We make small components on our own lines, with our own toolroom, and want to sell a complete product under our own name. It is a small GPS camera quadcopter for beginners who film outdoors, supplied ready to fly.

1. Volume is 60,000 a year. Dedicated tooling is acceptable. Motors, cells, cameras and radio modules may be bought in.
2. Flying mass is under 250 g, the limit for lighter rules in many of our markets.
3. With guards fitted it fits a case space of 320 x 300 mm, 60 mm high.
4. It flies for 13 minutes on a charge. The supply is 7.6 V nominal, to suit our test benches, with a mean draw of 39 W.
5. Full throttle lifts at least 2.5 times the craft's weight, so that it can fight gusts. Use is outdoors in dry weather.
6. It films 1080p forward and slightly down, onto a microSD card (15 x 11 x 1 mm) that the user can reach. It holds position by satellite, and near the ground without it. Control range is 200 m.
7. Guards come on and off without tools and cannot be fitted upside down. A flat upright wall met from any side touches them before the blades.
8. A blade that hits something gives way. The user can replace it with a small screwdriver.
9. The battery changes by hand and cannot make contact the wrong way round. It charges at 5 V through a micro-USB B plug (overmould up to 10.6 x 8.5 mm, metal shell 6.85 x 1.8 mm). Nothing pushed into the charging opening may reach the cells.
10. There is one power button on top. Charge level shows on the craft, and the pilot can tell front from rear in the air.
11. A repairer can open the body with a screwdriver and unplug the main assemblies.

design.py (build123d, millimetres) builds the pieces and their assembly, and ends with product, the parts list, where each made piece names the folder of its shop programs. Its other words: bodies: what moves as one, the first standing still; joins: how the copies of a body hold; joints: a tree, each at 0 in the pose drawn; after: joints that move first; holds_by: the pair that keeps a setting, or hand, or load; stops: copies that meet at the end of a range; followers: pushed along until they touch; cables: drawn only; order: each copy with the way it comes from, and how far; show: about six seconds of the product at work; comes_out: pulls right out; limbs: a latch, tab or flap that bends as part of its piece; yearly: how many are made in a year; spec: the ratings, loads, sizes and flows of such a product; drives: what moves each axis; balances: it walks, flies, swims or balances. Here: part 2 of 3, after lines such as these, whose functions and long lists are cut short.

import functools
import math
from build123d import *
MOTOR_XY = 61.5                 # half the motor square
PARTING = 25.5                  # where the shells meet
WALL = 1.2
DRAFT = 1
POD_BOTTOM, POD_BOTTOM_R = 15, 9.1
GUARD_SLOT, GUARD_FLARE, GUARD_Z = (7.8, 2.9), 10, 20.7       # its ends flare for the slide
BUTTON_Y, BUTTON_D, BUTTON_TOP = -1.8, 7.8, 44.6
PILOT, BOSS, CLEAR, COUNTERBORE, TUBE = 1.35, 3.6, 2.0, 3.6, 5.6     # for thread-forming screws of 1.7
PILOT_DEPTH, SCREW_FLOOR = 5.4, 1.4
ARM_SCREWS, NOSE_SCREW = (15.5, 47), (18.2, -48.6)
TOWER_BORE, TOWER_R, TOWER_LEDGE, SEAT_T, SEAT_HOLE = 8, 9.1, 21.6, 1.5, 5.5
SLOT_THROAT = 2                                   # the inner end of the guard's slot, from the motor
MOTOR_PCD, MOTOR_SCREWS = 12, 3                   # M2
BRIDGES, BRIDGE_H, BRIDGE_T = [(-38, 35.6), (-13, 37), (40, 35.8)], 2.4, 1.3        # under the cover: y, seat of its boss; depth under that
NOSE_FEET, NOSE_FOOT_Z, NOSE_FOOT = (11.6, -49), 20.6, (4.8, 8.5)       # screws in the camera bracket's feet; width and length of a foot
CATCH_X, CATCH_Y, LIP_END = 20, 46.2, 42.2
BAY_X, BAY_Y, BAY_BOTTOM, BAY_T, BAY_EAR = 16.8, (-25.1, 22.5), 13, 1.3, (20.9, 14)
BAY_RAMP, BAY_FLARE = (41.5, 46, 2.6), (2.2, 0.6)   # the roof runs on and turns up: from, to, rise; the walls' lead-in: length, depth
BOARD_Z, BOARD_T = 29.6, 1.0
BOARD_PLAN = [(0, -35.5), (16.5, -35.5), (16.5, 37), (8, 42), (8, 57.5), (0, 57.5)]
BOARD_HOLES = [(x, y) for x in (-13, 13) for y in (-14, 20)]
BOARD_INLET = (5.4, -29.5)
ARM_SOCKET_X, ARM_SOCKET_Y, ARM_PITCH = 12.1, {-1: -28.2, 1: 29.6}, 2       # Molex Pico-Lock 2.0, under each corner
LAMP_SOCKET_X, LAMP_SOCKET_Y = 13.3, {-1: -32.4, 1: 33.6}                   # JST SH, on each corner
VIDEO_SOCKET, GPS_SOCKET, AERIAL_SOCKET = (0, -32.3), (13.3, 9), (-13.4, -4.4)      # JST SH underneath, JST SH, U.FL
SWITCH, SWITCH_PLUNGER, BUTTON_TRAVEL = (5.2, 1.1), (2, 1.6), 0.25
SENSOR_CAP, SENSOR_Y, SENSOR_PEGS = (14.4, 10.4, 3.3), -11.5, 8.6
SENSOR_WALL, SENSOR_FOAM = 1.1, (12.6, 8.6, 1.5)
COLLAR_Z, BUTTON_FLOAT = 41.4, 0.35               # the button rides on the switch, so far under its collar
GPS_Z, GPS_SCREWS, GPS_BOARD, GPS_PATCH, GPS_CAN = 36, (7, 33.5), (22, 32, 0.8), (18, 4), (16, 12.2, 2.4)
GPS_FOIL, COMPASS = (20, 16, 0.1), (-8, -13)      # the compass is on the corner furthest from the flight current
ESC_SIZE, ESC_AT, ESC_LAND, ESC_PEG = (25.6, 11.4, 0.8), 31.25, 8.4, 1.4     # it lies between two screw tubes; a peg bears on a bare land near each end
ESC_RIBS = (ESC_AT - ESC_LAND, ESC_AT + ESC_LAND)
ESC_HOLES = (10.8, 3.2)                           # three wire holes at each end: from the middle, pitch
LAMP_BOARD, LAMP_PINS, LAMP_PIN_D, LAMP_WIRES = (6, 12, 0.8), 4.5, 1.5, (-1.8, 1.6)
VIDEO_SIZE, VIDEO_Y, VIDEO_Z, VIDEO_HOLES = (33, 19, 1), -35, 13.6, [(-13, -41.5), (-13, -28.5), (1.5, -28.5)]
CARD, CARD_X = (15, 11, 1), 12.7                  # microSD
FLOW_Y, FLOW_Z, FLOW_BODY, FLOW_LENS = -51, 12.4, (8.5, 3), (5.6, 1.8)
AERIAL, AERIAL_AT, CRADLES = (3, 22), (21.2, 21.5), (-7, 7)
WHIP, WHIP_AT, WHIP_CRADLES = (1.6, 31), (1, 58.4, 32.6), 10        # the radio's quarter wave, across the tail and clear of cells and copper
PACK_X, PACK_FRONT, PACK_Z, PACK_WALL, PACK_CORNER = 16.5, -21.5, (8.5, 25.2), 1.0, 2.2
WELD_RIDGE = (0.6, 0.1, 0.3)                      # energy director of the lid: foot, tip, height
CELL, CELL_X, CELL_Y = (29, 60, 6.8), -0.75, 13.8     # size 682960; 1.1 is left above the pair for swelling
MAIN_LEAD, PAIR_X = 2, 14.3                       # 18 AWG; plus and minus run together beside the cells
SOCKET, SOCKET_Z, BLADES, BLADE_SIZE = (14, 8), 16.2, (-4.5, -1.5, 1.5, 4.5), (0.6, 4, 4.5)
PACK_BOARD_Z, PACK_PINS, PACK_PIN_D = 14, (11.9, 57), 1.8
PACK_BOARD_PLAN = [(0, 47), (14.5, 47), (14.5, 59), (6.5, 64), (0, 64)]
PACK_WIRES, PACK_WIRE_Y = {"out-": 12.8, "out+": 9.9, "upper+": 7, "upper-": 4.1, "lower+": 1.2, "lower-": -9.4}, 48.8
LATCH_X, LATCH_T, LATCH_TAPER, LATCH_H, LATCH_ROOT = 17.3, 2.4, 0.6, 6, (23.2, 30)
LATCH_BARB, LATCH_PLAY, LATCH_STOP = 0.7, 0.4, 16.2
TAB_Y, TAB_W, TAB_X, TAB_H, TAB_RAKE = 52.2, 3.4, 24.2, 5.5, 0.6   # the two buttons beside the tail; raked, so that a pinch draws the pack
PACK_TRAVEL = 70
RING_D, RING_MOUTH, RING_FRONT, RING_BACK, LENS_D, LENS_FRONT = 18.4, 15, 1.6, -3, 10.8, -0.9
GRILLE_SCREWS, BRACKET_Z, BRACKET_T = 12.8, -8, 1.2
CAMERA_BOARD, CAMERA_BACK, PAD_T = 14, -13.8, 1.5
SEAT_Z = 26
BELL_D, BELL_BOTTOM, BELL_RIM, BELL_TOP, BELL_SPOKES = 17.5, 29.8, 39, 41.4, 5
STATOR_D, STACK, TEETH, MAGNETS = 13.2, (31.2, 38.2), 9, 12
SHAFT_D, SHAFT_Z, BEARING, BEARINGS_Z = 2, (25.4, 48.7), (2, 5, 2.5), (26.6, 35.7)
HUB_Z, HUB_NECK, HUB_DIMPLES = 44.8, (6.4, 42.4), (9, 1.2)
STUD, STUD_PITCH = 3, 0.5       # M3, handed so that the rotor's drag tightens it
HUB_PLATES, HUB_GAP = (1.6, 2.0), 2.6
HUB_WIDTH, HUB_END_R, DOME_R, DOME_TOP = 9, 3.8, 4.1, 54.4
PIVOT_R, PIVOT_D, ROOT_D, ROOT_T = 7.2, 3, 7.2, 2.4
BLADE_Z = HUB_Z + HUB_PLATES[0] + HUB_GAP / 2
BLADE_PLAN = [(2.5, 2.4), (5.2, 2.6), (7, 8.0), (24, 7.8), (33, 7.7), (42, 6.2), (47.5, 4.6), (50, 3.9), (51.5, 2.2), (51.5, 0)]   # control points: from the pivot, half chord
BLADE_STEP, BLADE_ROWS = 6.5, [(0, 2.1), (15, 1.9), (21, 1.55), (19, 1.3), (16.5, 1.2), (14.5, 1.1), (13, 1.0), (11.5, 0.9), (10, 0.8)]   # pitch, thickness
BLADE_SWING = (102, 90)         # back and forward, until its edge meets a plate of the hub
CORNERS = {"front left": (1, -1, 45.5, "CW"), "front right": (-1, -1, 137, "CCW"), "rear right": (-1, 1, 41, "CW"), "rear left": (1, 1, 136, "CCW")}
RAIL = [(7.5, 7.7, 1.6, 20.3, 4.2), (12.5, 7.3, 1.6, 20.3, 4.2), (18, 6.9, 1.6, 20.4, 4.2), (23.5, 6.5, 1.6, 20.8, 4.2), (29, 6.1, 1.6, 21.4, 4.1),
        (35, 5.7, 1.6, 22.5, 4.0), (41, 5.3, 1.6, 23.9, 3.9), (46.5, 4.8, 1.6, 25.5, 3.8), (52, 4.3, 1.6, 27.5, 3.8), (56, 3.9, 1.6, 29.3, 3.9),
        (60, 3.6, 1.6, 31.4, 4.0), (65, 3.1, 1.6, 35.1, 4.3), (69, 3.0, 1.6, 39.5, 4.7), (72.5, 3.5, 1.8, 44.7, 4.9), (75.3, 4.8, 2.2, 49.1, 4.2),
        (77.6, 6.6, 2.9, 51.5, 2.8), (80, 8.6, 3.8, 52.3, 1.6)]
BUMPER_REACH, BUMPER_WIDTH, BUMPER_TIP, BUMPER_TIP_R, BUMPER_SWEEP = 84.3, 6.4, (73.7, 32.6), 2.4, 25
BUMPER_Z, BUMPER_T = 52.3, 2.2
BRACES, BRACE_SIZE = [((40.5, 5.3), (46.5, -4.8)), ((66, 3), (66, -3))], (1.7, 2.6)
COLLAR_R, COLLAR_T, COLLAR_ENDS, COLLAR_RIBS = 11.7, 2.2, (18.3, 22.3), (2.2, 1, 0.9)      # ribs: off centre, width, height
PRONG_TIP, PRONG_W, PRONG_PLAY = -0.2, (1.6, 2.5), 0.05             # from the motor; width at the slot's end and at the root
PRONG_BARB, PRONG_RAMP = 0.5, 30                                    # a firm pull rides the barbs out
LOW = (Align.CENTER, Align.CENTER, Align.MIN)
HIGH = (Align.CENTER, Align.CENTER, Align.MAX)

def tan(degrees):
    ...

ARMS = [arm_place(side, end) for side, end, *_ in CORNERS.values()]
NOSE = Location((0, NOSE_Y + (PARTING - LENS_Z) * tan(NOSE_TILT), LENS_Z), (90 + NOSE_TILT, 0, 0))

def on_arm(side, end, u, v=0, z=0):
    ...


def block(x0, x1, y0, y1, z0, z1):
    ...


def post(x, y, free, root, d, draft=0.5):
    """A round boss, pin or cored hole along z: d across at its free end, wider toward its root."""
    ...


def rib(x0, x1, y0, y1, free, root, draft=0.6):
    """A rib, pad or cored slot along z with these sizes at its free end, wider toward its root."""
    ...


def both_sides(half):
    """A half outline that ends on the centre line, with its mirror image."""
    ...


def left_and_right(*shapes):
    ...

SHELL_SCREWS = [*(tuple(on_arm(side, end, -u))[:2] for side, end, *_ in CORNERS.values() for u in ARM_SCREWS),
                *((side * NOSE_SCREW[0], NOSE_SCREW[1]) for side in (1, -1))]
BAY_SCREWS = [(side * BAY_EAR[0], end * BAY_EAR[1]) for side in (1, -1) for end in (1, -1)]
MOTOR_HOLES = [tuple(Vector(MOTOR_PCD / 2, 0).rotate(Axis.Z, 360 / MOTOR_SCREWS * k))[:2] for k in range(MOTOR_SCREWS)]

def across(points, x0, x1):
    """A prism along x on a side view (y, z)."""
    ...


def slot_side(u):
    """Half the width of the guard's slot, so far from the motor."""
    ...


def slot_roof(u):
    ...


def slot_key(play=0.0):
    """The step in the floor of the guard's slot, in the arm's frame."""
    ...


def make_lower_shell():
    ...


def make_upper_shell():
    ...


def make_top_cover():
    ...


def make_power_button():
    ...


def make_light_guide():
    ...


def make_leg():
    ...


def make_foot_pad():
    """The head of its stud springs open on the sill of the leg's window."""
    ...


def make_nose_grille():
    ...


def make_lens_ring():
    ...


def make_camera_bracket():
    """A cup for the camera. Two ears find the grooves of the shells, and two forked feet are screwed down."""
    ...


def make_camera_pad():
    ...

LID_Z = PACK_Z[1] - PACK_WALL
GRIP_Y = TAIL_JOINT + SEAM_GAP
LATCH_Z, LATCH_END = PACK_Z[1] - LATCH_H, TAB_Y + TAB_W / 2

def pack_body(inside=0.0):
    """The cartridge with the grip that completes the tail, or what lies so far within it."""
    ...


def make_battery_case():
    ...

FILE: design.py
def latch_arm():
    """Rooted toward the nose, so that a pull on the battery turns the barb further in."""
    outer, hook = LATCH_X + LATCH_T, CATCH_Y - LATCH_PLAY
    with BuildPart() as part:
        with BuildSketch(Plane.XY.offset(PACK_Z[1])):
            Polygon((LATCH_X, LATCH_ROOT[0]), (outer - 1, LATCH_ROOT[0]), (outer, LATCH_ROOT[0] + 2.5), (outer, hook - 3.5), (CATCH_X + LATCH_BARB, hook - 0.7),
                    (CATCH_X + LATCH_BARB, hook), (outer, hook), (outer, LATCH_END), (LATCH_X + LATCH_TAPER + 0.4, LATCH_END), (LATCH_X + LATCH_TAPER, hook),
                    (LATCH_X, LATCH_ROOT[1]), align=None)
        extrude(amount=-LATCH_H, taper=0.6)
        with BuildSketch(Plane.XY.offset(PACK_Z[1])):
            Polygon((outer - 1, TAB_Y - TAB_W / 2), (TAB_X - TAB_RAKE, TAB_Y - TAB_W / 2), (TAB_X, LATCH_END - 0.1), (outer - 1, LATCH_END - 0.1), align=None)
        extrude(amount=-TAB_H, taper=0.6)
        add([rib(PACK_X + 0.2, LATCH_X + 0.5, y, y + 1, LATCH_Z, PACK_Z[1]) for y in (LATCH_ROOT[0] + 0.2, LATCH_ROOT[1] - 1.1)])
        add(block(PACK_X - 1, LATCH_X + 0.5, LATCH_ROOT[0] + 0.1, LATCH_ROOT[1], LID_Z, PACK_Z[1]))
    return part.part


def make_battery_lid():
    """With both latches. It is welded on by ultrasound: a ridge round the middle of the case's rim melts into the seam."""
    inner = PACK_X - PACK_WALL - 0.15
    foot, tip, high = WELD_RIDGE
    rim = pack_body(PACK_WALL / 2).intersect(Plane.XY.offset(LID_Z)).faces()[0].outer_wire()
    notches = left_and_right(block(LATCH_STOP - 1.5, 30, GRIP_Y - 1, LATCH_END + 1.5, 0, 30), block(0, SOCKET[0] / 2 + 1, -30, 0, 0, 30))
    with BuildPart() as part:
        add(pack_body())
        split(bisect_by=Plane.XY.offset(LID_Z))
        add(left_and_right(block(LATCH_STOP - 0.3, 30, GRIP_Y - 0.4, LATCH_END + 0.7, 0, 30)), mode=Mode.SUBTRACT)
        with BuildSketch(Plane.XY.offset(LID_Z)):       # locating ribs, beside the cells' round edges
            with GridLocations(2 * inner - 0.9, 40, 2, 2), Locations((0, CELL_Y)):
                Rectangle(0.9, 12)
            with GridLocations(2 * inner - 9, 1, 2, 1), Locations((0, PACK_FRONT + PACK_WALL + 0.65)):
                Rectangle(5, 0.9)
        extrude(amount=-0.8)
        add(left_and_right(latch_arm(), post(*PACK_PINS, PACK_BOARD_Z + BOARD_T + 0.15, LID_Z, BOSS)))      # the sleeves keep the board down
        add(left_and_right(post(*PACK_PINS, LID_Z, PACK_BOARD_Z, PACK_PIN_D + 0.15)), mode=Mode.SUBTRACT)
        for run in rim.cut(*notches).edges().filter_by(lambda edge: edge.length > 2):
            with BuildSketch(Plane(run @ 0, x_dir=Vector(0, 0, 1).cross(run % 0), z_dir=run % 0)):
                Polygon((-tip / 2, -high), (tip / 2, -high), (foot / 2, 0), (foot / 2, 0.2), (-foot / 2, 0.2), (-foot / 2, 0), align=None)
            sweep(path=run)
    return part.part


def bay_windows():
    return [rib(-8, 8, y - 6, y + 6, PARTING - 0.5, PARTING + 2) for y in (-14, 10.5, 30)]


def bay_ramp(low, high):
    """Side view of the roof behind the walls, between two heights over its underside."""
    start, end, rise = BAY_RAMP
    line = [(BAY_Y[1] - 1, PARTING), (start, PARTING), (end, PARTING + rise)]
    return [*((y, z + low) for y, z in line), *((y, z + high) for y, z in line[::-1])]


def make_battery_bay():
    front, rear = BAY_Y
    roof = PARTING + BAY_T
    with BuildPart() as part:
        add(rib(-BAY_X - BAY_T + 0.1, BAY_X + BAY_T - 0.1, front + 0.1, rear, BAY_BOTTOM, roof))
        with BuildSketch(Plane.XY.offset(PARTING)):
            with Locations((0, BAY_EAR[1]), (0, -BAY_EAR[1])):
                SlotCenterToCenter(2 * BAY_EAR[0], 4.6)
        extrude(amount=BAY_T)
        add([post(x, y, BOARD_Z, roof, BOSS) for x, y in BOARD_HOLES])
        with BuildSketch(Plane.XZ.offset(-BUTTON_Y + 2.2), Plane.XZ.offset(-BUTTON_Y - 2.2)):       # two beams back the board under the switch
            Polygon(*both_sides([(BAY_X + 1, roof - 0.1), (BAY_X + 1, roof + 0.6), (4, BOARD_Z), (0, BOARD_Z)]), align=None)
        extrude(amount=0.55, both=True)
        add([rib(-BAY_X, BAY_X, front + BAY_T, rear + 1, PARTING, BAY_BOTTOM - 1),
             rib(-SOCKET[0] / 2 + 1, SOCKET[0] / 2 - 1, front - 1, front + 2, PARTING, BAY_BOTTOM - 1)], mode=Mode.SUBTRACT)
        add([rib(-SOCKET[0] / 2 - 0.6, SOCKET[0] / 2 + 0.6, front - 1, front + 2, SOCKET_Z + 0.2, BAY_BOTTOM - 1), *bay_windows()], mode=Mode.SUBTRACT)
        add([post(x, y, PARTING, BOARD_Z, PILOT) for x, y in BOARD_HOLES], mode=Mode.SUBTRACT)
        # the mouth: flared walls, and a roof that meets the pack early
        flare = Location((BAY_X, rear - BAY_FLARE[0], 0), (0, 0, -math.degrees(math.atan2(BAY_FLARE[1], BAY_FLARE[0]))))
        add(left_and_right(flare * rib(-2, 0, 0, BAY_FLARE[0] + 1, PARTING, BAY_BOTTOM - 1)), mode=Mode.SUBTRACT)
        add(across(bay_ramp(0, BAY_T), -PACK_X + 2, PACK_X - 2).cut(*bay_windows()))
        with Locations(*((x, y, roof) for x, y in BAY_SCREWS)):
            Hole(CLEAR / 2, depth=BAY_T)
    return part.part


def make_sensor_cap():
    """Keeps draughts and light off the barometer and the inertial sensor."""
    x, y, high = SENSOR_CAP[0] / 2, SENSOR_CAP[1] / 2, SENSOR_CAP[2]
    with BuildPart() as part:
        add(rib(-x, x, -y, y, high, 0))
        with BuildSketch():
            SlotCenterToCenter(2 * SENSOR_PEGS, 2.6)
        extrude(amount=1)
        add(rib(-x + SENSOR_WALL, x - SENSOR_WALL, -y + SENSOR_WALL, y - SENSOR_WALL, high - SENSOR_WALL, 0), mode=Mode.SUBTRACT)
        add([post(way * SENSOR_PEGS, 0, -BOARD_T - 0.6, 0, LAMP_PIN_D - 0.35, draft=2) for way in (1, -1)])
        with Locations((x - 3, 0, high)):
            Hole(0.6, depth=2)
    return part.part


def make_sensor_foam():
    """Dry open-cell foam, gripped by the cap's walls: the barometer breathes through it and the vent above."""
    with BuildPart() as part:
        Box(*SENSOR_FOAM, align=HIGH)
    return part.part


# ================================================================ rotors and guards
UPPER_PLATE_Z = HUB_Z + HUB_PLATES[0] + HUB_GAP
POST_SEAT = 0.5                 # the posts enter the lower plate so far


def hub_plan(inside=0.0):
    r, bulge = HUB_END_R - inside, HUB_WIDTH / 2 - HUB_END_R
    x, y, _ = Vector(PIVOT_R, 0) + Vector(PIVOT_R, (PIVOT_R ** 2 - bulge ** 2) / (2 * bulge)).normalized() * r      # where flank and end are tangent
    with BuildSketch() as plan:
        with BuildLine():
            for way in (1, -1):
                ThreePointArc((way * x, y), (way * (PIVOT_R + r), 0), (way * x, -y))
                ThreePointArc((x, way * y), (0, way * (r + bulge)), (-x, way * y))
        make_face()
    return plan.sketch


def lower_hub():
    top = HUB_Z + HUB_PLATES[0]
    with BuildPart() as part:
        with BuildSketch(Plane.XY.offset(top)):
            Circle(DOME_R)
            with GridLocations(2 * PIVOT_R, 1, 2, 1):
                Circle(ROOT_D / 2 + 0.55, mode=Mode.SUBTRACT)
        extrude(amount=HUB_GAP)
        with BuildSketch(Plane.XY.offset(HUB_Z)):
            add(hub_plan())
        extrude(amount=HUB_PLATES[0], dir=(0, 0, 1))
        fillet(part.edges().group_by(Axis.Z)[0], 0.5)
        add(post(0, 0, HUB_NECK[1], HUB_Z, HUB_NECK[0], draft=DRAFT))
        Hole(STUD / 2, depth=UPPER_PLATE_Z)
        with Locations((0, 0, HUB_NECK[1])):
            Cone(STUD / 2 + 0.3, STUD / 2 - 0.1, 0.4, align=LOW, mode=Mode.SUBTRACT)
        with Locations((0, 0, top)), GridLocations(2 * PIVOT_R, 1, 2, 1):
            CounterBoreHole(0.8, PIVOT_D / 2 + 0.08, POST_SEAT, depth=HUB_PLATES[0])
    return part.part


def make_lower_hub_ccw():
    return lower_hub()


def make_lower_hub_cw():
    with BuildPart() as part:
        add(lower_hub())
        with Locations((0, 0, HUB_Z)), GridLocations(HUB_DIMPLES[0], 1, 2, 1):       # two dimples tell the left-hand thread
            Cone(HUB_DIMPLES[1] / 2, HUB_DIMPLES[1] / 4, 0.3, align=LOW, mode=Mode.SUBTRACT)
    return part.part


def make_upper_hub():
    foot = HUB_Z + HUB_PLATES[0] - POST_SEAT
    with BuildPart() as part:
        with BuildSketch(Plane.XY.offset(UPPER_PLATE_Z)):
            add(hub_plan())
        extrude(amount=HUB_PLATES[1] - 0.4, dir=(0, 0, 1))
        fillet(part.edges().group_by(Axis.Z)[-1], 0.4)
        with BuildSketch(Plane.XY.offset(UPPER_PLATE_Z)):
            add(hub_plan(0.8))
        extrude(amount=HUB_PLATES[1], dir=(0, 0, 1))
        with Locations((0, 0, DOME_TOP - DOME_R)):
            Sphere(DOME_R, arc_size1=0, align=LOW)
        add(post(0, 0, DOME_TOP - 2, UPPER_PLATE_Z, DOME_R, draft=10), mode=Mode.SUBTRACT)
        with Locations((0, 0, foot)), GridLocations(2 * PIVOT_R, 1, 2, 1):
            Cylinder(PIVOT_D / 2, UPPER_PLATE_Z - foot, align=LOW)
        add([post(way * PIVOT_R, 0, foot + 4.4, foot, 1.1) for way in (1, -1)], mode=Mode.SUBTRACT)
    return part.part


def blade_camber(row, hand, thick=0.0, span=9.0):
    """Control points across the blade at one row, from the trailing to the leading edge."""
    pitch, depth = BLADE_ROWS[row]
    bow = 0.055 * pitch
    return [Vector(1 + row * BLADE_STEP, hand * t * span, t * span * tan(pitch) + bow * ((abs(t) < 1) - 0.6) + thick * depth * k)
            for t, k in ((-1, 0.35), (-1 / 3, 0.9), (1 / 3, 1.45), (1, 0.4))]


def blade(hand):
    """One folding blade about its pivot; hand 1 turns anticlockwise."""
    sections = []
    for row in range(len(BLADE_ROWS)):
        top, bottom = blade_camber(row, hand, 0.5), blade_camber(row, hand, -0.5)
        sections.append(Wire([Edge.make_bezier(*top), Edge.make_line(top[-1], bottom[-1]), Edge.make_bezier(*bottom[::-1]), Edge.make_line(bottom[0], top[0])]))
    with BuildPart() as part:
        with BuildSketch(Plane.XY.offset(-8)):
            with BuildLine():
                for way in (1, -1):
                    for k in (0, 3, 6):
                        Bezier(*((s, way * t) for s, t in BLADE_PLAN[k:k + 4]))
                Line(BLADE_PLAN[0], (BLADE_PLAN[0][0], -BLADE_PLAN[0][1]))
            make_face()
        extrude(amount=16, dir=(0, 0, 1))
        add(Solid.make_loft(sections), mode=Mode.INTERSECT)
        Cylinder(ROOT_D / 2, ROOT_T)
        Hole(PIVOT_D / 2 + 0.1, depth=ROOT_T)
    return part.part


def make_blade_cw():
    return blade(-1)


def make_blade_ccw():
    return blade(1)


def rail(way):
    """One rail of a guard, with barrelled sides for draft."""
    sections = []
    for u, v, width, middle, high in RAIL:
        inner, outer = ([Vector(u, way * (v + side * (width / 2 + bulge)), middle + up * high / 2) for up, bulge in ((-1, -0.15), (0, 0.15), (1, -0.15))]
                        for side in (-1, 1))
        sections.append(Wire([Edge.make_bezier(*inner), Edge.make_line(inner[-1], outer[-1]), Edge.make_bezier(*outer[::-1]), Edge.make_line(outer[0], inner[0])]))
    return Solid.make_loft(sections)


def rail_middle(u):
    (u0, *_, z0, _), (u1, *_, z1, _) = next(pair for pair in zip(RAIL, RAIL[1:]) if pair[1][0] >= u)
    return z0 + (z1 - z0) * (u - u0) / (u1 - u0)


def brace(start, end):
    wide, high = BRACE_SIZE[0] / 2, BRACE_SIZE[1] / 2
    return Solid.make_loft([Wire.make_polygon([(u + du, v, rail_middle(u + du) + dz) for du, dz in ((-wide, -high), (wide, -high), (wide, high), (-wide, high))])
                            for u, v in (start, end)], ruled=True)


def bumper_plan(grow=0.0):
    tip, out = Vector(BUMPER_TIP), Vector(BUMPER_TIP_R + grow, 0).rotate(Axis.Z, BUMPER_SWEEP)
    flip = lambda p: (p.X, -p.Y)
    with BuildSketch() as plan:
        with BuildLine():
            ThreePointArc(tip + out, (BUMPER_REACH + grow, 0), flip(tip + out))
            ThreePointArc(tip - out, (BUMPER_REACH - BUMPER_WIDTH - grow, 0), flip(tip - out))
            ThreePointArc(tip + out, tip + out.rotate(Axis.Z, 90), tip - out)
            ThreePointArc(flip(tip + out), flip(tip + out.rotate(Axis.Z, 90)), flip(tip - out))
        make_face()
    return plan.sketch


def prongs():
    """Two springy prongs fill the slot's grooves, and their barbs spread behind the cheeks."""
    root, throat = COLLAR_R + 0.5, slot_side(SLOT_THROAT)
    crest = SLOT_THROAT - 0.1 - PRONG_BARB / tan(PRONG_RAMP)
    with BuildPart() as part:
        with BuildSketch(Plane.XY.offset(GUARD_Z)):
            Polygon((root, slot_side(root) - PRONG_W[1]), (root, slot_side(root)), (SLOT_THROAT, throat), (SLOT_THROAT - 0.1, throat), (crest, throat + PRONG_BARB),
                    (crest - 0.3, throat + PRONG_BARB), (PRONG_TIP, throat - 0.6), (PRONG_TIP, throat - PRONG_W[0]), (SLOT_THROAT, throat - PRONG_W[0]), align=None)
            mirror(about=Plane.XZ)
        extrude(amount=2, both=True)
        with BuildSketch(Plane.XZ):
            Polygon(*((u, GUARD_Z + up * (slot_roof(u) - PRONG_PLAY)) for u, up in ((-1, -1), (root, -1), (root, 1), (-1, 1))), align=None)
        extrude(amount=8, both=True, mode=Mode.INTERSECT)
        add(slot_key(PRONG_PLAY), mode=Mode.SUBTRACT)
    return part.part


def make_guard():
    _, v, width, _, _ = RAIL[0]
    with BuildPart() as part:
        with BuildSketch(Plane.XY.offset(BUMPER_Z - BUMPER_T / 2)):
            add(bumper_plan())
        extrude(amount=BUMPER_T, dir=(0, 0, 1))
        fillet(part.edges().group_by(Axis.Z)[-1], 0.5)
        add([rail(1), rail(-1), *(brace(*ends) for ends in BRACES)])
        with BuildSketch(Plane.XY.offset(COLLAR_ENDS[0])):
            Circle(COLLAR_R + COLLAR_T)
            with Locations((COLLAR_R + 1.5, 0)):
                Rectangle(COLLAR_R - 1, 2 * v - width / 3, mode=Mode.INTERSECT)
            with Locations((COLLAR_R + COLLAR_T - 0.2, 0)), GridLocations(1, 2 * COLLAR_RIBS[0], 1, 2):
                Rectangle(2 * COLLAR_RIBS[2], COLLAR_RIBS[1])
        extrude(amount=COLLAR_ENDS[1] - COLLAR_ENDS[0])
        add([post(0, 0, GUARD_Z, GUARD_Z + way * 4, 2 * COLLAR_R, draft=DRAFT) for way in (1, -1)], mode=Mode.SUBTRACT)
        add(prongs())
    return part.part


# ================================================================ circuit boards
def board_plate(half_outline, thick, holes):
    with BuildPart() as part:
        with BuildSketch():
            Polygon(*both_sides(half_outline)[:-1], align=None)
            for at, d in holes:
                with Locations(at):
                    Circle(d / 2, mode=Mode.SUBTRACT)
        extrude(amount=thick, dir=(0, 0, 1))
    return part.part


def half_rectangle(x, y):
    return [(0, -y / 2), (x / 2, -y / 2), (x / 2, y / 2), (0, y / 2)]


FLIGHT_BOARD = (BOARD_PLAN, BOARD_T, [*((at, CLEAR) for at in BOARD_HOLES), *(((way * SENSOR_PEGS, SENSOR_Y), LAMP_PIN_D) for way in (1, -1))])
SPEED_CONTROLLER = (half_rectangle(*ESC_SIZE[:2]), ESC_SIZE[2], [])
LAMP = (half_rectangle(*LAMP_BOARD[:2]), LAMP_BOARD[2], [((0, way * LAMP_PINS), LAMP_PIN_D) for way in (1, -1)])
BATTERY_BOARD = (PACK_BOARD_PLAN, BOARD_T, [((way * PACK_PINS[0], PACK_PINS[1]), PACK_PIN_D + 0.3) for way in (1, -1)])


def make_flight_board():
    return board_plate(*FLIGHT_BOARD)


def make_speed_controller():
    return board_plate(*SPEED_CONTROLLER)


def make_front_lamp_board():
    return board_plate(*LAMP)


def make_rear_lamp_board():
    return board_plate(*LAMP)


def make_battery_board():
    return board_plate(*BATTERY_BOARD)


def make_gps_foil():
    with BuildPart() as part:
        Box(*GPS_FOIL, align=HIGH)
    return part.part


# ================================================================ bought parts
BASE_TOP = SEAT_Z + 3

def make_motor_stator():
    """Aluminium base and bearing tube with the nine-tooth stack."""
    with BuildPart() as part:
        with Locations((0, 0, SEAT_Z)):
            Cylinder(BELL_D / 2 - 0.4, BASE_TOP - SEAT_Z, align=LOW)
            Cylinder(BEARING[1] / 2 + 0.7, STACK[1] - SEAT_Z, align=LOW)
        with BuildSketch(Plane.XY.offset(SEAT_Z)):
            with PolarLocations(BELL_D / 2, MOTOR_SCREWS, start_angle=180 / MOTOR_SCREWS):
                Circle(4.6)
        extrude(amount=BASE_TOP - SEAT_Z, mode=Mode.SUBTRACT)
        with BuildSketch(Plane.XY.offset(STACK[0])):
            Circle(STATOR_D / 2)
            Circle(STATOR_D / 2 - 0.5, mode=Mode.SUBTRACT)
            with PolarLocations(STATOR_D / 2, TEETH, start_angle=180 / TEETH):
                Rectangle(2, 1, mode=Mode.SUBTRACT)
            with PolarLocations(4.7, TEETH):
                Rectangle(3.3, 1.2)
        extrude(amount=STACK[1] - STACK[0])
        with Locations((0, 0, STACK[1])):
            CounterBoreHole(BEARING[1] / 2 - 0.4, BEARING[1] / 2, BEARING[2], depth=12)
        with Locations((0, 0, BEARINGS_Z[0] + BEARING[2])):
            Cylinder(BEARING[1] / 2, 4, align=HIGH, mode=Mode.SUBTRACT)
        with Locations(*((x, y, BASE_TOP) for x, y in MOTOR_HOLES)):
            Cylinder(1, BASE_TOP - SEAT_Z, align=HIGH, mode=Mode.SUBTRACT)
    return part.part


def make_motor_winding():
    middle, high = sum(STACK) / 2, STACK[1] - STACK[0]
    with BuildPart() as coil:
        with BuildSketch(Plane.YZ.offset(3.9)):
            with Locations((0, middle)):
                RectangleRounded(2.7, high + 2.6, 1.2)
                Rectangle(1.2, high, mode=Mode.SUBTRACT)
        extrude(amount=2)
    with BuildPart() as part:
        with PolarLocations(0, TEETH):
            add(coil)
        with BuildSketch(Plane.XY.offset(STACK[0] - 1.5)):      # star point and links
            Circle(5.2)
            Circle(4.4, mode=Mode.SUBTRACT)
        extrude(amount=0.6)
    return part.part


def make_motor_rotor():
    """Bell with its flux ring, twelve magnets, shaft and stud."""
    r, seat = BELL_D / 2, STUD / 2
    with BuildPart() as part:
        with BuildSketch(Plane.XZ):
            Polygon((0, BELL_TOP - 1), (r - 1.2, BELL_TOP - 1), (r - 0.7, BELL_TOP - 1.5), (r - 0.7, BELL_RIM), (r, BELL_RIM), (r, BELL_TOP - 0.6),
                    (r - 0.6, BELL_TOP), (0, BELL_TOP), align=None)
        revolve(axis=Axis.Z)
        with BuildSketch(Plane.XY.offset(BELL_RIM)):
            with PolarLocations(r / 2 + 0.5, BELL_SPOKES):
                Rectangle(r, 2.5)
        extrude(amount=3, mode=Mode.INTERSECT)
        with BuildSketch(Plane.XY.offset(BELL_BOTTOM)):
            Circle(r)
            Circle(r - 0.7, mode=Mode.SUBTRACT)
        extrude(amount=BELL_RIM - BELL_BOTTOM)
        with BuildSketch(Plane.XY.offset(STACK[0] - 0.3)):
            with PolarLocations(STATOR_D / 2 + 0.9, MAGNETS):
                Rectangle(1.3, 2.8)
        extrude(amount=STACK[1] - STACK[0] + 0.6)
        with BuildSketch(Plane.XZ):
            Polygon((0, SHAFT_Z[0]), (SHAFT_D / 2, SHAFT_Z[0]), (SHAFT_D / 2, BEARINGS_Z[0] - 0.5), (0.75, BEARINGS_Z[0] - 0.5), (0.75, BEARINGS_Z[0] - 0.05),
                    (SHAFT_D / 2, BEARINGS_Z[0] - 0.05), (SHAFT_D / 2, STACK[1]),
                    (1.4, STACK[1]), (1.4, STACK[1] + 0.6), (2.8, BELL_TOP - 1), (3.6, BELL_TOP - 1), (3.6, BELL_TOP + 0.1), (2.6, BELL_TOP + 0.4),
                    (2.6, HUB_NECK[1]), (seat, HUB_NECK[1]),
                    (seat, SHAFT_Z[1] - 0.3), (seat - 0.3, SHAFT_Z[1]), (0, SHAFT_Z[1]), align=None)
        revolve(axis=Axis.Z)
    return part.part


def make_motor_bearing():
    with BuildPart() as part:
        Cylinder(BEARING[1] / 2, BEARING[2], align=LOW)
        Hole(BEARING[0] / 2)
    return part.part


def make_motor_clip():
    with BuildPart() as part:
        Cylinder(2, 0.4, align=HIGH)
        Hole(0.75)
        with Locations((1.5, 0, 0)):
            Box(3, 1.2, 1, mode=Mode.SUBTRACT)
    return part.part


def make_front_camera():
    with BuildPart() as part:
        with Locations((0, 0, LENS_FRONT)):
            Cylinder(LENS_D / 2, 3.6, align=HIGH)
            Cylinder(4, 8, align=HIGH)                  # M8 barrel
            Cylinder(3.2, 0.6, align=HIGH, mode=Mode.SUBTRACT)
        with Locations((0, 0, LENS_FRONT - 3.1)):
            Sphere(3)
        with Locations((0, 0, CAMERA_BACK)):
            Box(CAMERA_BOARD, CAMERA_BOARD, 1, align=LOW)
            Box(CAMERA_BOARD - 3, CAMERA_BOARD - 3, 5.2, align=LOW)
    return part.part


def make_flow_camera():
    with BuildPart() as part:
        Box(FLOW_BODY[0], FLOW_BODY[0], FLOW_BODY[1], align=LOW)
        Cylinder(FLOW_LENS[0] / 2, FLOW_LENS[1], align=HIGH)
        with Locations((0, 0, -FLOW_LENS[1])):
            Cone(1.8, 0.8, 0.6, align=LOW, mode=Mode.SUBTRACT)
    return part.part


def make_video_board():
    """Encoder and 5 GHz radio under a can, ribbon sockets, and the card's holder underneath."""
    with BuildPart() as part:
        Box(*VIDEO_SIZE, align=LOW)
        with Locations((7.5, -1, VIDEO_SIZE[2])):
            Box(16, 10, 1.8, align=LOW)
        with Locations((-5.5, 1, VIDEO_SIZE[2])):
            Box(6, 6, 1, align=LOW)
        with Locations((-2, -7.8, VIDEO_SIZE[2])):
            Box(10, 3, 1.2, align=LOW)
        with Locations((10.5, 0, 0)):
            Box(12, CARD[1] + 1, 1.6, align=HIGH)
        with Locations((CARD_X, 0, -0.8)):
            Box(CARD[0], CARD[1] + 0.1, CARD[2] - 0.04, mode=Mode.SUBTRACT)      # its contacts grip the card
        with Locations(*((x, y - VIDEO_Y, VIDEO_SIZE[2]) for x, y in VIDEO_HOLES)):
            Hole(CLEAR / 2, depth=VIDEO_SIZE[2])
    return part.part


def make_memory_card():
    with BuildPart() as part:
        Box(*CARD)
    return part.part


def make_gps_module():
    with BuildPart() as part:
        Box(*GPS_BOARD, align=LOW)
        with Locations((0, 0, GPS_BOARD[2])):
            Box(GPS_PATCH[0], GPS_PATCH[0], GPS_PATCH[1], align=LOW)
        chamfer(part.edges().filter_by(Axis.Z).group_by(Axis.Z)[-1], 1.5)
        Box(*GPS_CAN, align=HIGH)
        with Locations((*COMPASS, GPS_BOARD[2])):
            Box(3, 3, 0.9, align=LOW)
        with GridLocations(1, GPS_SCREWS[1] - GPS_SCREWS[0], 1, 2):
            Hole(CLEAR / 2, depth=1)
    return part.part


def make_aerial():
    with BuildPart() as part:
        Cylinder(AERIAL[0] / 2, AERIAL[1], rotation=(90, 0, 0))
        chamfer(part.edges().filter_by(GeomType.CIRCLE), 0.4)
    return part.part


def make_whip():
    with BuildPart() as part:
        Cylinder(WHIP[0] / 2, WHIP[1], rotation=(0, 90, 0))
    return part.part


def make_switch_body():
    with BuildPart() as part:
        Box(SWITCH[0], SWITCH[0], SWITCH[1], align=LOW)
        with Locations((0, 0, SWITCH[1])):
            Hole(SWITCH_PLUNGER[0] / 2 + 0.05, depth=0.6 + BUTTON_TRAVEL)
    return part.part


def make_switch_plunger():
    with BuildPart() as part:
        with Locations((0, 0, SWITCH_PLUNGER[1])):
            Cylinder(SWITCH_PLUNGER[0] / 2, SWITCH_PLUNGER[1] - SWITCH[1] + 0.6, align=HIGH)
    return part.part


def make_cell():
    with BuildPart() as part:
        with BuildSketch(Plane.XZ):
            RectangleRounded(CELL[0], CELL[2], 3.2)
        extrude(amount=CELL[1] / 2, both=True)
    return part.part


CONTACT_Y = PACK_FRONT - 1          # where the two halves of the battery connector meet
POLE_X = sum(BLADES[2:]) / 2        # a lug joins the two blades of each pole


def contact_block(y0, y1, wall0, wall1, top):
    """The housing of a blade connector, grooved on both sides for the wall that carries it."""
    with BuildPart() as part:
        add(block(-SOCKET[0] / 2, SOCKET[0] / 2, y0, y1, SOCKET_Z, top))
        add(left_and_right(block(SOCKET[0] / 2 - 1.05, SOCKET[0], wall0, wall1, 0, 30)), mode=Mode.SUBTRACT)
    return part.part


def make_battery_socket():
    with BuildPart() as part:
        add(contact_block(CONTACT_Y, CONTACT_Y + 6, PACK_FRONT - 0.05, PACK_FRONT + PACK_WALL + 0.25, LID_Z))
        with Locations(*((x, CONTACT_Y, SOCKET_Z + SOCKET[1] / 2) for x in BLADES)):
            Box(BLADE_SIZE[0], 2 * BLADE_SIZE[1] + 1, BLADE_SIZE[2] + 0.6, mode=Mode.SUBTRACT)
    return part.part


def make_battery_plug():
    with BuildPart() as part:
        add(contact_block(BAY_Y[0] - 2, CONTACT_Y, BAY_Y[0] - 0.2, BAY_Y[0] + BAY_T + 0.05, PARTING))
        with Locations(*((x, CONTACT_Y + BLADE_SIZE[1] / 2, SOCKET_Z + SOCKET[1] / 2) for x in BLADES)):
            Box(*BLADE_SIZE)
    return part.part


def tapping_screw(d, long, head, high):
    with BuildPart() as part:
        Cylinder(head / 2, high, align=LOW)
        fillet(part.edges().sort_by(Axis.Z)[-1], 0.4 * high)
        with Locations((0, 0, high)), PolarLocations(0, 2, angular_range=180):
            Box(0.55 * head, 0.12 * head, 0.55 * high, align=HIGH, mode=Mode.SUBTRACT)
        Cylinder(d / 2, long - 0.8 * d, align=HIGH)
        with Locations((0, 0, -long)):
            Cone(0.1 * d, d / 2, 0.8 * d, align=LOW)
    return part.part


def make_shell_screw():
    return tapping_screw(1.7, 6, 3.2, 1.4)


def make_inner_screw():
    return tapping_screw(1.7, 5, 3.2, 1.4)


def make_hub_screw():
    return tapping_screw(1.4, 5, 2.7, 1.15)


def make_motor_screw():
    with BuildPart() as part:
        Cylinder(1.9, 2, align=LOW)
        with BuildSketch(Plane.XY.offset(2)):
            RegularPolygon(0.75, 6, major_radius=False)
        extrude(amount=-1.1, mode=Mode.SUBTRACT)
        Cylinder(1, 4, align=HIGH)
    return part.part


# ================================================================ places
HUBS = [Location((side * MOTOR_XY, end * MOTOR_XY, 0), (0, 0, angle)) for side, end, angle, _ in CORNERS.values()]
PIVOTS = [[hub * Rot(0, 0, turn) * Pos(PIVOT_R, 0, 0) for turn in (0, 180)] for hub in HUBS]
FLIP = Rot(180, 0, 0)
BOARD_TOP = BOARD_Z + BOARD_T
GPS_Y = sum(GPS_SCREWS) / 2
CELLS_Z = [PACK_Z[0] + PACK_WALL + CELL[2] * (k + 0.5) for k in range(2)]
UP, DOWN, FORWARD, REARWARD = [0, 0, 1], [0, 0, -1], [0, -1, 0], [0, 1, 0]
SIGHT = list(NOSE.z_axis.direction)
BEHIND = [-v for v in SIGHT]


def copies(name, *numbers):
    return [f"{name}-{n}" for n in numbers]


def handed(name, k):
    """The copy of a handed piece on the rotor with this number, from 0."""
    return f"{name} {'CCW' if k % 2 else 'CW'}-{k // 2 + 1}"


def blades_of(k):
    """The two blades of the rotor with this number, from 0."""
    return copies("Blade CW" if k % 2 == 0 else "Blade CCW", k // 2 * 2 + 1, k // 2 * 2 + 2)


def wire(d, colour, start, *points, body="frame"):
    """start and the last of the points are (place, direction); those between are places."""
    spots = [Vector(start[0]), *(Vector(p) for p in points[:-1]), Vector(points[-1][0])]
    ways = [Vector(start[1]), *(b - a for a, b in zip(spots, spots[2:])), Vector(points[-1][1])]
    return {"d": d, "finish": colour + " rubber", "through": [[body, list(p), list(w.normalized())] for p, w in zip(spots, ways)]}


def lead(d, colours, across, start, *points):
    """Cores side by side, each moved along across from the one before."""
    shifts = [Vector(across) * (k - (len(colours) - 1) / 2) for k in range(len(colours))]
    return [wire(d, colour, (by + start[0], start[1]), *(by + p for p in points[:-1]), (by + points[-1][0], points[-1][1])) for colour, by in zip(colours, shifts)]


def arm_wires(side, end, sense):
    """Three phases, the controller's supply and speed lead to its plug, and the lamp's pair to its plug.
    The arms are mirrored, but their motors and boards are not: far * v is the same terminal in each."""
    far, (hole, pitch) = side * end, ESC_HOLES
    at = lambda u, v, z: on_arm(side, end, -u, far * v, z)
    way = lambda u, v, z: at(u, v, z) - at(0, 0, 0)
    mouth, inward = BOARD_PLAN[1][0], (-side, 0, 0)
    pads = (-pitch, 0, pitch) if sense == "CCW" else (0, -pitch, pitch)       # black and yellow change places for a clockwise motor
    wires = [wire(1.1, colour, (at(ESC_AT - hole, far * pad, PARTING), way(-1, 0, 1.2)), at(ARM_SCREWS[0], far * past, z), at(10.5, far * v / 2.5, 27.6),
                  (at(4.8, far * v / 2.5, STACK[0] - 1.5), way(-1, 0, 1.5)))
             for pad, (colour, v, past, z) in zip(pads, (("black", -pitch, -3.4, 27.2), ("yellow", 0, -2.6, 28.5), ("blue", pitch, 3.0, 27.6)))]
    for pin, d, colour, v in ((1, 0.7, "white", 0), (2, 1.3, "black", far * pitch), (3, 1.3, "red", -far * pitch)):
        past = at(ARM_SCREWS[1], 1.1 * v, 28.4) if v else at(ARM_SCREWS[1], far * 2.5, 30.4)
        wires.append(wire(d, colour, (at(ESC_AT + hole, v, PARTING), way(0.8, 0, 1)), past,
                          ((side * mouth, ARM_SOCKET_Y[end] + side * (2.5 - pin) * ARM_PITCH, BOARD_Z - 1), inward)))
    for colour, k in (("red", 1), ("black", -1)):
        v = far * k
        wires.append(wire(0.6, colour, (at(-LAMP_WIRES[0], v * LAMP_WIRES[1], POD_BOTTOM + LAMP_BOARD[2]), UP), at(5, 0.5 * v, 21),
                          at(9.5, 0.5 + 0.4 * v, 22.6), at(ARM_SCREWS[0], 3.9, 23.4 + 0.5 * k), at(ESC_RIBS[0], 1.6 - 0.5 * v, 22.6),
                          at(ESC_RIBS[1], 1.8 - 0.5 * v, 22.6), at(45, 6.4 - 0.5 * v, 25), at(48, 6.4 - 0.5 * v, 30.6),
                          ((side * mouth, LAMP_SOCKET_Y[end] - side * k / 2, BOARD_TOP + 1.4), inward)))
    return wires


def body_wires():
    x, y = BOARD_INLET
    top, between = VIDEO_Z + VIDEO_SIZE[2], sum(CELLS_Z) / 2
    pack_top, (front, rear) = PACK_BOARD_Z + BOARD_T, (CELL_Y - CELL[1] / 2, CELL_Y + CELL[1] / 2)
    run = rear - 0.5, rear - 4, front + 4, front + 0.4
    return [
        *(wire(MAIN_LEAD, colour, ((side * POLE_X, BAY_Y[0] - 2, SOCKET_Z + 2.5), (0, -1, 1)), ((side * x, y, BOARD_Z), UP))
          for side, colour in ((1, "red"), (-1, "black"))),
        *lead(0.7, ("red", "black", "white", "yellow"), (-1, 0, 0), ((VIDEO_SOCKET[0], VIDEO_SOCKET[1] - 2.5, BOARD_Z - 1.4), FORWARD), (-2, -41, 24),
              ((-11.5, -35, top), DOWN)),
        *lead(0.7, ("red", "black", "white", "yellow", "green", "blue"), (0, 1, 0), ((GPS_SOCKET[0] + 2.5, GPS_SOCKET[1], BOARD_TOP + 1.4), (1, 0, 0)),
              *((across, GPS_SOCKET[1], z) for across, z in ((20.2, 33.7), (17, 35.6), (10, 34.6), (0, 33.4), (-12, 32.6), (-16, 34.5))),
              ((-GPS_BOARD[0] / 2, GPS_SOCKET[1], GPS_Z + 0.4), (1, 0, 0))),
        *lead(0.3, ["black"] * 4, (0.3, 0, 0), ((NOSE * Pos(0, -CAMERA_BOARD / 2 + 0.6, CAMERA_BACK)).position, BEHIND),
              (NOSE * Pos(0, -CAMERA_BOARD / 2 + 0.6, CAMERA_BACK - 3.2)).position, ((0, VIDEO_Y - 7.8, top + 1.2), DOWN)),
        *lead(0.3, ["orange"] * 4, (0.3, 0, 0), ((0, FLOW_Y + FLOW_BODY[0] / 2, FLOW_Z + 2.7), REARWARD), ((-1, VIDEO_Y - 9.3, top + 0.6), REARWARD)),
        wire(0.8, "grey", ((AERIAL_AT[0], -AERIAL[1] / 2, AERIAL_AT[1]), (0, -1, 0.6)), (23.6, -14, 25.0), (22, -20, 24), (18, -26.5, 20),
             ((12, VIDEO_Y + 6.5, top), DOWN)),
        wire(0.8, "grey", ((WHIP_AT[0] - WHIP[1] / 2, *WHIP_AT[1:]), (-1, -0.3, 0)), (-17, 54, 32), (-17, 44, 31.6), (-15, 39, 31.8), (-10, 36, 32.6),
             (-9.5, 27, 32.4), (-13, 20, 33.6), (-13.4, 9, 31.4), ((*AERIAL_SOCKET, BOARD_TOP + 1.8), FORWARD)),
        wire(MAIN_LEAD, "red", ((PACK_WIRES["out+"], PACK_WIRE_Y, pack_top), (0.2, -0.2, 1)), (12.2, rear + 3, between + 1.7),
             *((PAIR_X, y, between + MAIN_LEAD / 2) for y in run), (12.4, front - 2.4, between + 1.4),
             ((SOCKET[0] / 2, CONTACT_Y + 4, SOCKET_Z + 2), (-1, 0, 0)), body="battery"),
        wire(MAIN_LEAD, "black", ((PACK_WIRES["out-"], PACK_WIRE_Y, pack_top), (0.3, -0.8, 1)), (13.6, rear + 2.8, between - 0.2),
             *((PAIR_X, y, between - MAIN_LEAD / 2) for y in run), (12.4, front - 2.4, between - 1.2),
             (4, CONTACT_Y + 4, SOCKET_Z - 2.2), ((-POLE_X, CONTACT_Y + 4, SOCKET_Z), (-1, 0, 1.4)), body="battery"),
        *(wire(MAIN_LEAD, colour, ((PACK_WIRES[name], rear, z), REARWARD), ((PACK_WIRES[name], PACK_WIRE_Y, end), way), body="battery")
          for name, colour, z, end, way in (("upper+", "red", CELLS_Z[1], pack_top, DOWN), ("upper-", "blue", CELLS_Z[1], pack_top, DOWN),
                                            ("lower+", "blue", CELLS_Z[0] - 1.5, PACK_BOARD_Z, UP), ("lower-", "black", CELLS_Z[0] - 1.5, PACK_BOARD_Z, UP))),
    ]


if __name__ == "__main__":
    leg, foot_pad, guard = make_leg(), make_foot_pad(), make_guard()
    hub_cw, hub_ccw, upper_hub, blade_cw, blade_ccw = make_lower_hub_cw(), make_lower_hub_ccw(), make_upper_hub(), make_blade_cw(), make_blade_ccw()
    controller, front_lamp, rear_lamp, cell = make_speed_controller(), make_front_lamp_board(), make_rear_lamp_board(), make_cell()
    stator, winding, bearing, clip = make_motor_stator(), make_motor_winding(), make_motor_bearing(), make_motor_clip()
    bell_cw, bell_ccw = make_motor_rotor(), make_motor_rotor()
    shell_screw, inner_screw, hub_screw, motor_screw = make_shell_screw(), make_inner_screw(), make_hub_screw(), make_motor_screw()
    assembly = Compound(children=[
        Location() * make_lower_shell(),  # Lower shell-1
        Location() * make_upper_shell(),  # Upper shell-1
        Location() * make_top_cover(),  # Top cover-1
        Location((0, BUTTON_Y, 0)) * make_power_button(),  # Power button-1
        Location() * make_light_guide(),  # Light guide-1
        NOSE * make_nose_grille(),  # Nose grille-1
        NOSE * make_lens_ring(),  # Lens ring-1
        NOSE * make_front_camera(),  # Front camera-1
        NOSE * Pos(0, 0.6, CAMERA_BACK - PAD_T) * make_camera_pad(),  # Camera pad-1
        NOSE * make_camera_bracket(),  # Camera bracket-1
        Location((0, FLOW_Y, FLOW_Z)) * make_flow_camera(),  # Downward camera-1
        Location((0, VIDEO_Y, VIDEO_Z)) * make_video_board(),  # Video board-1
        Location((CARD_X, VIDEO_Y, VIDEO_Z - 0.8)) * make_memory_card(),  # Memory card-1
        Location((AERIAL_AT[0], 0, AERIAL_AT[1])) * make_aerial(),  # Antenna-1
        Location(WHIP_AT) * make_whip(),  # Radio antenna-1
        Location() * make_battery_bay(),  # Battery bay-1
        Location() * make_battery_plug(),  # Bay connector-1
        Location((0, 0, BOARD_Z)) * make_flight_board(),  # Flight board-1
        Location((0, BUTTON_Y, BOARD_TOP)) * make_switch_body(),  # Power switch-1
        Location((0, BUTTON_Y, BOARD_TOP)) * make_switch_plunger(),  # Switch plunger-1
        Location((0, SENSOR_Y, BOARD_TOP)) * make_sensor_cap(),  # Sensor cap-1
        Location((0, SENSOR_Y, BOARD_TOP + SENSOR_CAP[2] - SENSOR_WALL)) * make_sensor_foam(),  # Sensor foam-1
        Location((0, GPS_Y, GPS_Z)) * make_gps_module(),  # GPS module-1
        Location((0, GPS_Y, GPS_Z - GPS_CAN[2])) * make_gps_foil(),  # GPS foil-1
        Location() * make_battery_case(),  # Battery case-1
        Location() * make_battery_lid(),  # Battery lid-1
        Location((0, 0, PACK_BOARD_Z)) * make_battery_board(),  # Battery board-1
        Location() * make_battery_socket(),  # Pack connector-1
        *[Location((CELL_X, CELL_Y, z)) * cell for z in CELLS_Z],  # Cell
        *[arm * Pos(-ESC_AT, 0, PARTING - ESC_SIZE[2]) * controller for arm in ARMS],  # Speed controller
        *[arm * leg for arm in ARMS],  # Leg
        *[arm * foot_pad for arm in ARMS],  # Foot pad
        *[arm * Pos(0, 0, POD_BOTTOM + LAMP_BOARD[2]) * FLIP * front_lamp for arm in ARMS[:2]],  # Front lamp board
        *[arm * Pos(0, 0, POD_BOTTOM + LAMP_BOARD[2]) * FLIP * rear_lamp for arm in ARMS[2:]],  # Rear lamp board
        *[arm * guard for arm in ARMS],  # Propeller guard
        *[arm * stator for arm in ARMS],  # Motor stator
        *[arm * winding for arm in ARMS],  # Motor winding
        *[arm * Pos(0, 0, z) * bearing for arm in ARMS for z in BEARINGS_Z],  # Motor bearing
        *[hub * bell_cw for hub in HUBS[::2]],  # Motor bell CW
        *[hub * bell_ccw for hub in HUBS[1::2]],  # Motor bell CCW
        *[hub * Pos(0, 0, BEARINGS_Z[0] - 0.05) * clip for hub in HUBS],  # Motor clip
        *[hub * hub_cw for hub in HUBS[::2]],  # Lower hub CW
        *[hub * hub_ccw for hub in HUBS[1::2]],  # Lower hub CCW
        *[hub * upper_hub for hub in HUBS],  # Upper hub
        *[pivot * Pos(0, 0, BLADE_Z) * blade_cw for pair in PIVOTS[::2] for pivot in pair],  # Blade CW
        *[pivot * Pos(0, 0, BLADE_Z) * blade_ccw for pair in PIVOTS[1::2] for pivot in pair],  # Blade CCW
        *[pivot * Pos(0, 0, HUB_Z) * FLIP * hub_screw for pair in PIVOTS for pivot in pair],  # Hub screw
        *[arm * Pos(x, y, SEAT_Z - SEAT_T) * FLIP * motor_screw for arm in ARMS for x, y in MOTOR_HOLES],  # Motor screw, nylon patch
        *[Location((x, y, PARTING - SCREW_FLOOR)) * FLIP * shell_screw for x, y in SHELL_SCREWS],  # Shell screw
        *[Location((x, y, VIDEO_Z + VIDEO_SIZE[2])) * inner_screw for x, y in VIDEO_HOLES],  # Video screw
        *[Location((x, y, PARTING + BAY_T)) * inner_screw for x, y in BAY_SCREWS],  # Bay screw
        *[Location((x, y, BOARD_TOP)) * inner_screw for x, y in BOARD_HOLES],  # Board screw
        *[NOSE * Pos(way * GRILLE_SCREWS, 0, BRACKET_Z - BRACKET_T) * FLIP * inner_screw for way in (1, -1)],  # Bracket screw
        *[Location((side * NOSE_FEET[0], NOSE_FEET[1], NOSE_FOOT_Z)) * shell_screw for side in (1, -1)],  # Nose screw
        *[Location((0, y, top - WALL)) * FLIP * inner_screw for y, top in BRIDGES],  # Cover screw
        *[Location((0, y, GPS_Z)) * FLIP * inner_screw for y in GPS_SCREWS],  # GPS screw
    ])

MOTOR = "brushless outrunner motor 1307, 2300 rpm/V, 7.6 V 40 W, 6 A peak, in pairs with left-hand and right-hand M3 studs"
TACT_SWITCH = "tact switch 5.2 x 5.2, 1.6 N, 12 V 50 mA"
WHITE, BLACK, GREY = "#f1f1f1 plastic", "#161616 plastic", "#85878a paint"
FOUR = range(1, 5)
BATTERY = ["Battery case-1", "Battery lid-1", "Battery board-1", "Pack connector-1", "Cell-1", "Cell-2"]
LAMP_BOARDS = copies("Front lamp board", 1, 2) + copies("Rear lamp board", 1, 2)
TURNS = {corner: 1 if sense == "CCW" else -1 for corner, (*_, sense) in CORNERS.items()}
LATCHES = {"left latch": 1, "right latch": -1}
LATCH_SWING = 4
OUTWARD = [list(arm.x_axis.direction) for arm in ARMS]


def made(name, material, finish, **more):
    return {name: {"folder": name.lower().replace(" ", "_"), "material": material, "finish": finish, **more}}


def stud_thread(sense, male, top):
    # Left-hand on the clockwise pair, and tapped so; "left" gives the hand of a listed thread
    return [{"male": male, "d": STUD, "pitch": STUD_PITCH, "left": sense == "CW", "from": [0, 0, HUB_NECK[1]], "to": [0, 0, top]}]


product = {
    "name": "GPS camera quadcopter",
    "yearly": 60000,
    "pieces": {
        **made("Lower shell", "ABS", WHITE), **made("Upper shell", "ABS", WHITE), **made("Top cover", "ABS", GREY),
        **made("Power button", "ABS", WHITE), **made("Light guide", "PC", "clear"),
        **made("Nose grille", "ABS", "#48484c plastic"), **made("Lens ring", "ABS", "#c4c4c6 paint"),
        **made("Camera bracket", "ABS", BLACK), **made("Camera pad", "foam", "black foam"),
        **made("Leg", "PC", "#ececec plastic"), **made("Foot pad", "rubber EPDM", "black rubber"), **made("Propeller guard", "PA6", "#e9e5dc plastic"),
        **made("Lower hub CW", "PA6-GF30", BLACK, threads=stud_thread("CW", False, UPPER_PLATE_Z)),
        **made("Lower hub CCW", "PA6-GF30", BLACK, threads=stud_thread("CCW", False, UPPER_PLATE_Z)),
        **made("Upper hub", "PA6-GF30", BLACK), **made("Blade CW", "PA6", WHITE), **made("Blade CCW", "PA6", WHITE),
        **made("Battery bay", "ABS", BLACK), **made("Battery case", "PC-ABS V0", "#dcdcdc plastic"),
        **made("Battery lid", "PC-ABS V0", "#dcdcdc plastic"), **made("Sensor cap", "ABS", "#a9b0bd plastic"), **made("Sensor foam", "foam", "black foam"),
        **made("Flight board", "FR4", "green"), **made("Speed controller", "FR4", "green"), **made("Battery board", "FR4", "green"),
        **made("Front lamp board", "FR4", "white"), **made("Rear lamp board", "FR4", "white"),
        "Motor stator": {"bought": MOTOR, "material": "aluminium 6061-T6", "finish": "blackened steel", "grams": 4.2,
                         "threads": [{"male": False, "d": 2, "pitch": 0.4, "from": [x, y, SEAT_Z], "to": [x, y, BASE_TOP]} for x, y in MOTOR_HOLES]},
        "Motor winding": {"bought": MOTOR, "material": "copper", "finish": "copper", "grams": 2},
        "Motor bearing": {"bought": MOTOR, "material": "bearing steel 100Cr6", "finish": "steel", "grams": 0.2},
        **{f"Motor bell {sense}": {"bought": MOTOR, "material": "steel", "finish": "aluminium", "grams": 5.1, "threads": stud_thread(sense, True, SHAFT_Z[1])}
           for sense in ("CW", "CCW")},
        "Motor clip": {"bought": MOTOR, "material": "spring steel", "finish": "blackened steel", "grams": 0.03},
        "Front camera": {"bought": "camera module 1080p with M8 lens, 3.3 V 0.4 W", "finish": "#0c0d14 plastic", "material": "plastic", "grams": 2.5},
        "Downward camera": {"bought": "camera module 720p for optical flow, 3.3 V 0.2 W", "finish": BLACK, "material": "plastic", "grams": 0.5},
        "Video board": {"bought": "video encoder and 5 GHz Wi-Fi module with microSD holder, 5 V 2 W", "finish": "#1b1d22 plastic", "material": "FR4", "grams": 4},
        "Memory card": {"bought": "microSD card", "finish": BLACK, "material": "plastic", "grams": 0.25},
        "Antenna": {"bought": "sleeve dipole antenna 5 GHz, 3 x 22, on coax with U.FL plug", "finish": "black rubber", "material": "plastic", "grams": 0.5},
        "Radio antenna": {"bought": "quarter-wave whip antenna 2.4 GHz, 31 long, on coax with U.FL plug", "finish": "black rubber", "material": "plastic", "grams": 0.4},
        "GPS module": {"bought": "GPS receiver with 18 x 18 patch and compass, 3.3 V 0.15 W", "finish": "#c9a98a plastic", "material": "ceramic", "grams": 7},
        "GPS foil": {"bought": "self-adhesive copper foil tape, 20 wide", "finish": "copper", "material": "copper", "grams": 0.3},
        "Power switch": {"bought": TACT_SWITCH, "finish": "steel", "material": "plastic", "grams": 0.08},
        "Switch plunger": {"bought": TACT_SWITCH, "finish": "brass", "material": "plastic", "grams": 0.02},
        "Bay connector": {"bought": "blade battery connector, 4 pins, two to a pole, male, 30 A", "finish": BLACK, "material": "plastic", "grams": 1},
        "Pack connector": {"bought": "blade battery connector, 4 pins, two to a pole, female, 30 A", "finish": BLACK, "material": "plastic", "grams": 1},
        "Cell": {"bought": "lithium polymer pouch cell 682960, 3.8 V 1300 mAh, 25 C", "finish": "aluminium", "material": "lithium polymer", "grams": 26},
        "Hub screw": {"bought": "TAPPING 1.4x5", "finish": "blackened steel"},
        "Motor screw, nylon patch": {"bought": "ISO4762 M2x4"},
        **{f"{name} screw": {"bought": "TAPPING 1.7x6"} for name in ("Shell", "Nose")},
        **{f"{name} screw": {"bought": "TAPPING 1.7x5"} for name in ("Video", "Bay", "Board", "Bracket", "Cover", "GPS")},
    },
    "bodies": {
        "frame": ["Lower shell-1"],
        **{f"{corner} rotor": [handed("Motor bell", k - 1), f"Motor clip-{k}", handed("Lower hub", k - 1), f"Upper hub-{k}", *copies("Hub screw", 2 * k - 1, 2 * k)]
           for k, corner in enumerate(CORNERS, 1)},
        **{f"{corner} blade {n}": [copy] for k, corner in enumerate(CORNERS) for n, copy in enumerate(blades_of(k), 1)},
        "battery": BATTERY,
        "button": ["Power button-1"],
        "plunger": ["Switch plunger-1"],
    },
    "joins": [
        *([f"Leg-{k}", "Lower shell-1", "snap"] for k in FOUR),
        *([f"Propeller guard-{k}", "Lower shell-1", "snap"] for k in FOUR),
        *([f"Foot pad-{k}", f"Leg-{k}", "snap"] for k in FOUR),
        *([board, f"Leg-{k}", "glue"] for k, board in enumerate(LAMP_BOARDS, 1)),
        ["Light guide-1", "Top cover-1", "glue"], ["Sensor cap-1", "Flight board-1", "glue"], ["Sensor foam-1", "Sensor cap-1", "press"],
        ["Power switch-1", "Flight board-1", "solder"], ["GPS foil-1", "GPS module-1", "glue"], ["Camera pad-1", "Camera bracket-1", "glue"],
        ["Downward camera-1", "Lower shell-1", "glue"], ["Antenna-1", "Lower shell-1", "glue"], ["Radio antenna-1", "Top cover-1", "glue"],
        ["Memory card-1", "Video board-1", "press"],        # a push-push holder latches it between spring contacts
        ["Cell-1", "Battery case-1", "glue"], ["Cell-2", "Cell-1", "glue"],       # with double-sided tape
        ["Battery lid-1", "Battery case-1", "weld"],
    ],
    "joints": [
        *({"name": f"{corner} rotor", "type": "hinge", "on": "frame", "moves": f"{corner} rotor", "at": list(hub.position + Vector(0, 0, BELL_RIM)), "axis": UP}
          for corner, hub in zip(CORNERS, HUBS)),
        *({"name": f"{corner} blade {n}", "type": "hinge", "on": f"{corner} rotor", "moves": f"{corner} blade {n}",
           "at": list(pivot.position + Vector(0, 0, BLADE_Z)), "axis": UP,
           "range": sorted((-TURNS[corner] * BLADE_SWING[0], TURNS[corner] * BLADE_SWING[1])), "holds_by": "load"}      # spinning pulls it straight
          for corner, pair in zip(CORNERS, PIVOTS) for n, pivot in enumerate(pair, 1)),
        {"name": "battery", "type": "slide", "on": "frame", "moves": "battery", "at": [0, CELL_Y, sum(PACK_Z) / 2], "axis": REARWARD, "range": [0, PACK_TRAVEL],
         "comes_out": True, "after": {name: LATCH_SWING for name in LATCHES}, "holds_by": ["Battery lid-1", "Lower shell-1"]},
        {"name": "button", "type": "slide", "on": "frame", "moves": "button", "at": [0, BUTTON_Y, COLLAR_Z], "axis": DOWN, "range": [-BUTTON_FLOAT, BUTTON_TRAVEL],
         "holds_by": ["Power button-1", "Switch plunger-1"]},       # it rests on the plunger, which the switch's dome holds up
        {"name": "switch", "type": "slide", "on": "frame", "moves": "plunger", "at": [0, BUTTON_Y, BOARD_TOP], "axis": DOWN, "range": [0, BUTTON_TRAVEL]},
    ],
    "followers": [{"joint": "switch", "between": ["Switch plunger-1", "Power button-1"], "toward": -1}],
    "limbs": [{"name": name, "of": "Battery lid-1", "at": [side * (LATCH_X + LATCH_T / 2), LATCH_ROOT[1] + 0.2, LATCH_Z + LATCH_H / 2], "axis": [0, 0, side],
               "box": [[min(side * (LATCH_X - 0.5), side * (TAB_X + 1)), LATCH_ROOT[1] + 0.2, LATCH_Z - 0.1],
                       [max(side * (LATCH_X - 0.5), side * (TAB_X + 1)), LATCH_END + 0.3, PARTING]], "range": [0, LATCH_SWING]}
              for name, side in LATCHES.items()],
    "stops": [
        {"joint": "battery", "at": 0, "between": ["Pack connector-1", "Bay connector-1"]},
        {"joint": "button", "at": -BUTTON_FLOAT, "between": ["Power button-1", "Top cover-1"]},
        {"joint": "switch", "at": BUTTON_TRAVEL, "between": ["Switch plunger-1", "Power switch-1"]},
    ],
    # Direct drive, 4.15 mN m an ampere: 2.6 A lasting, and 5 A at peak, where the controller limits it.
    # It hovers near 8,500 rpm; a full pack gives 15,000 rpm, which takes 19.5 mN m and lifts three times the weight.
    "drives": [{"joint": f"{corner} rotor", "by": [f"Motor stator-{k}", handed("Motor bell", k - 1)], "rated": 0.010, "peak": 0.020, "speed": 90000, "brake": False}
               for k, corner in enumerate(CORNERS, 1)],
    "balances": True,
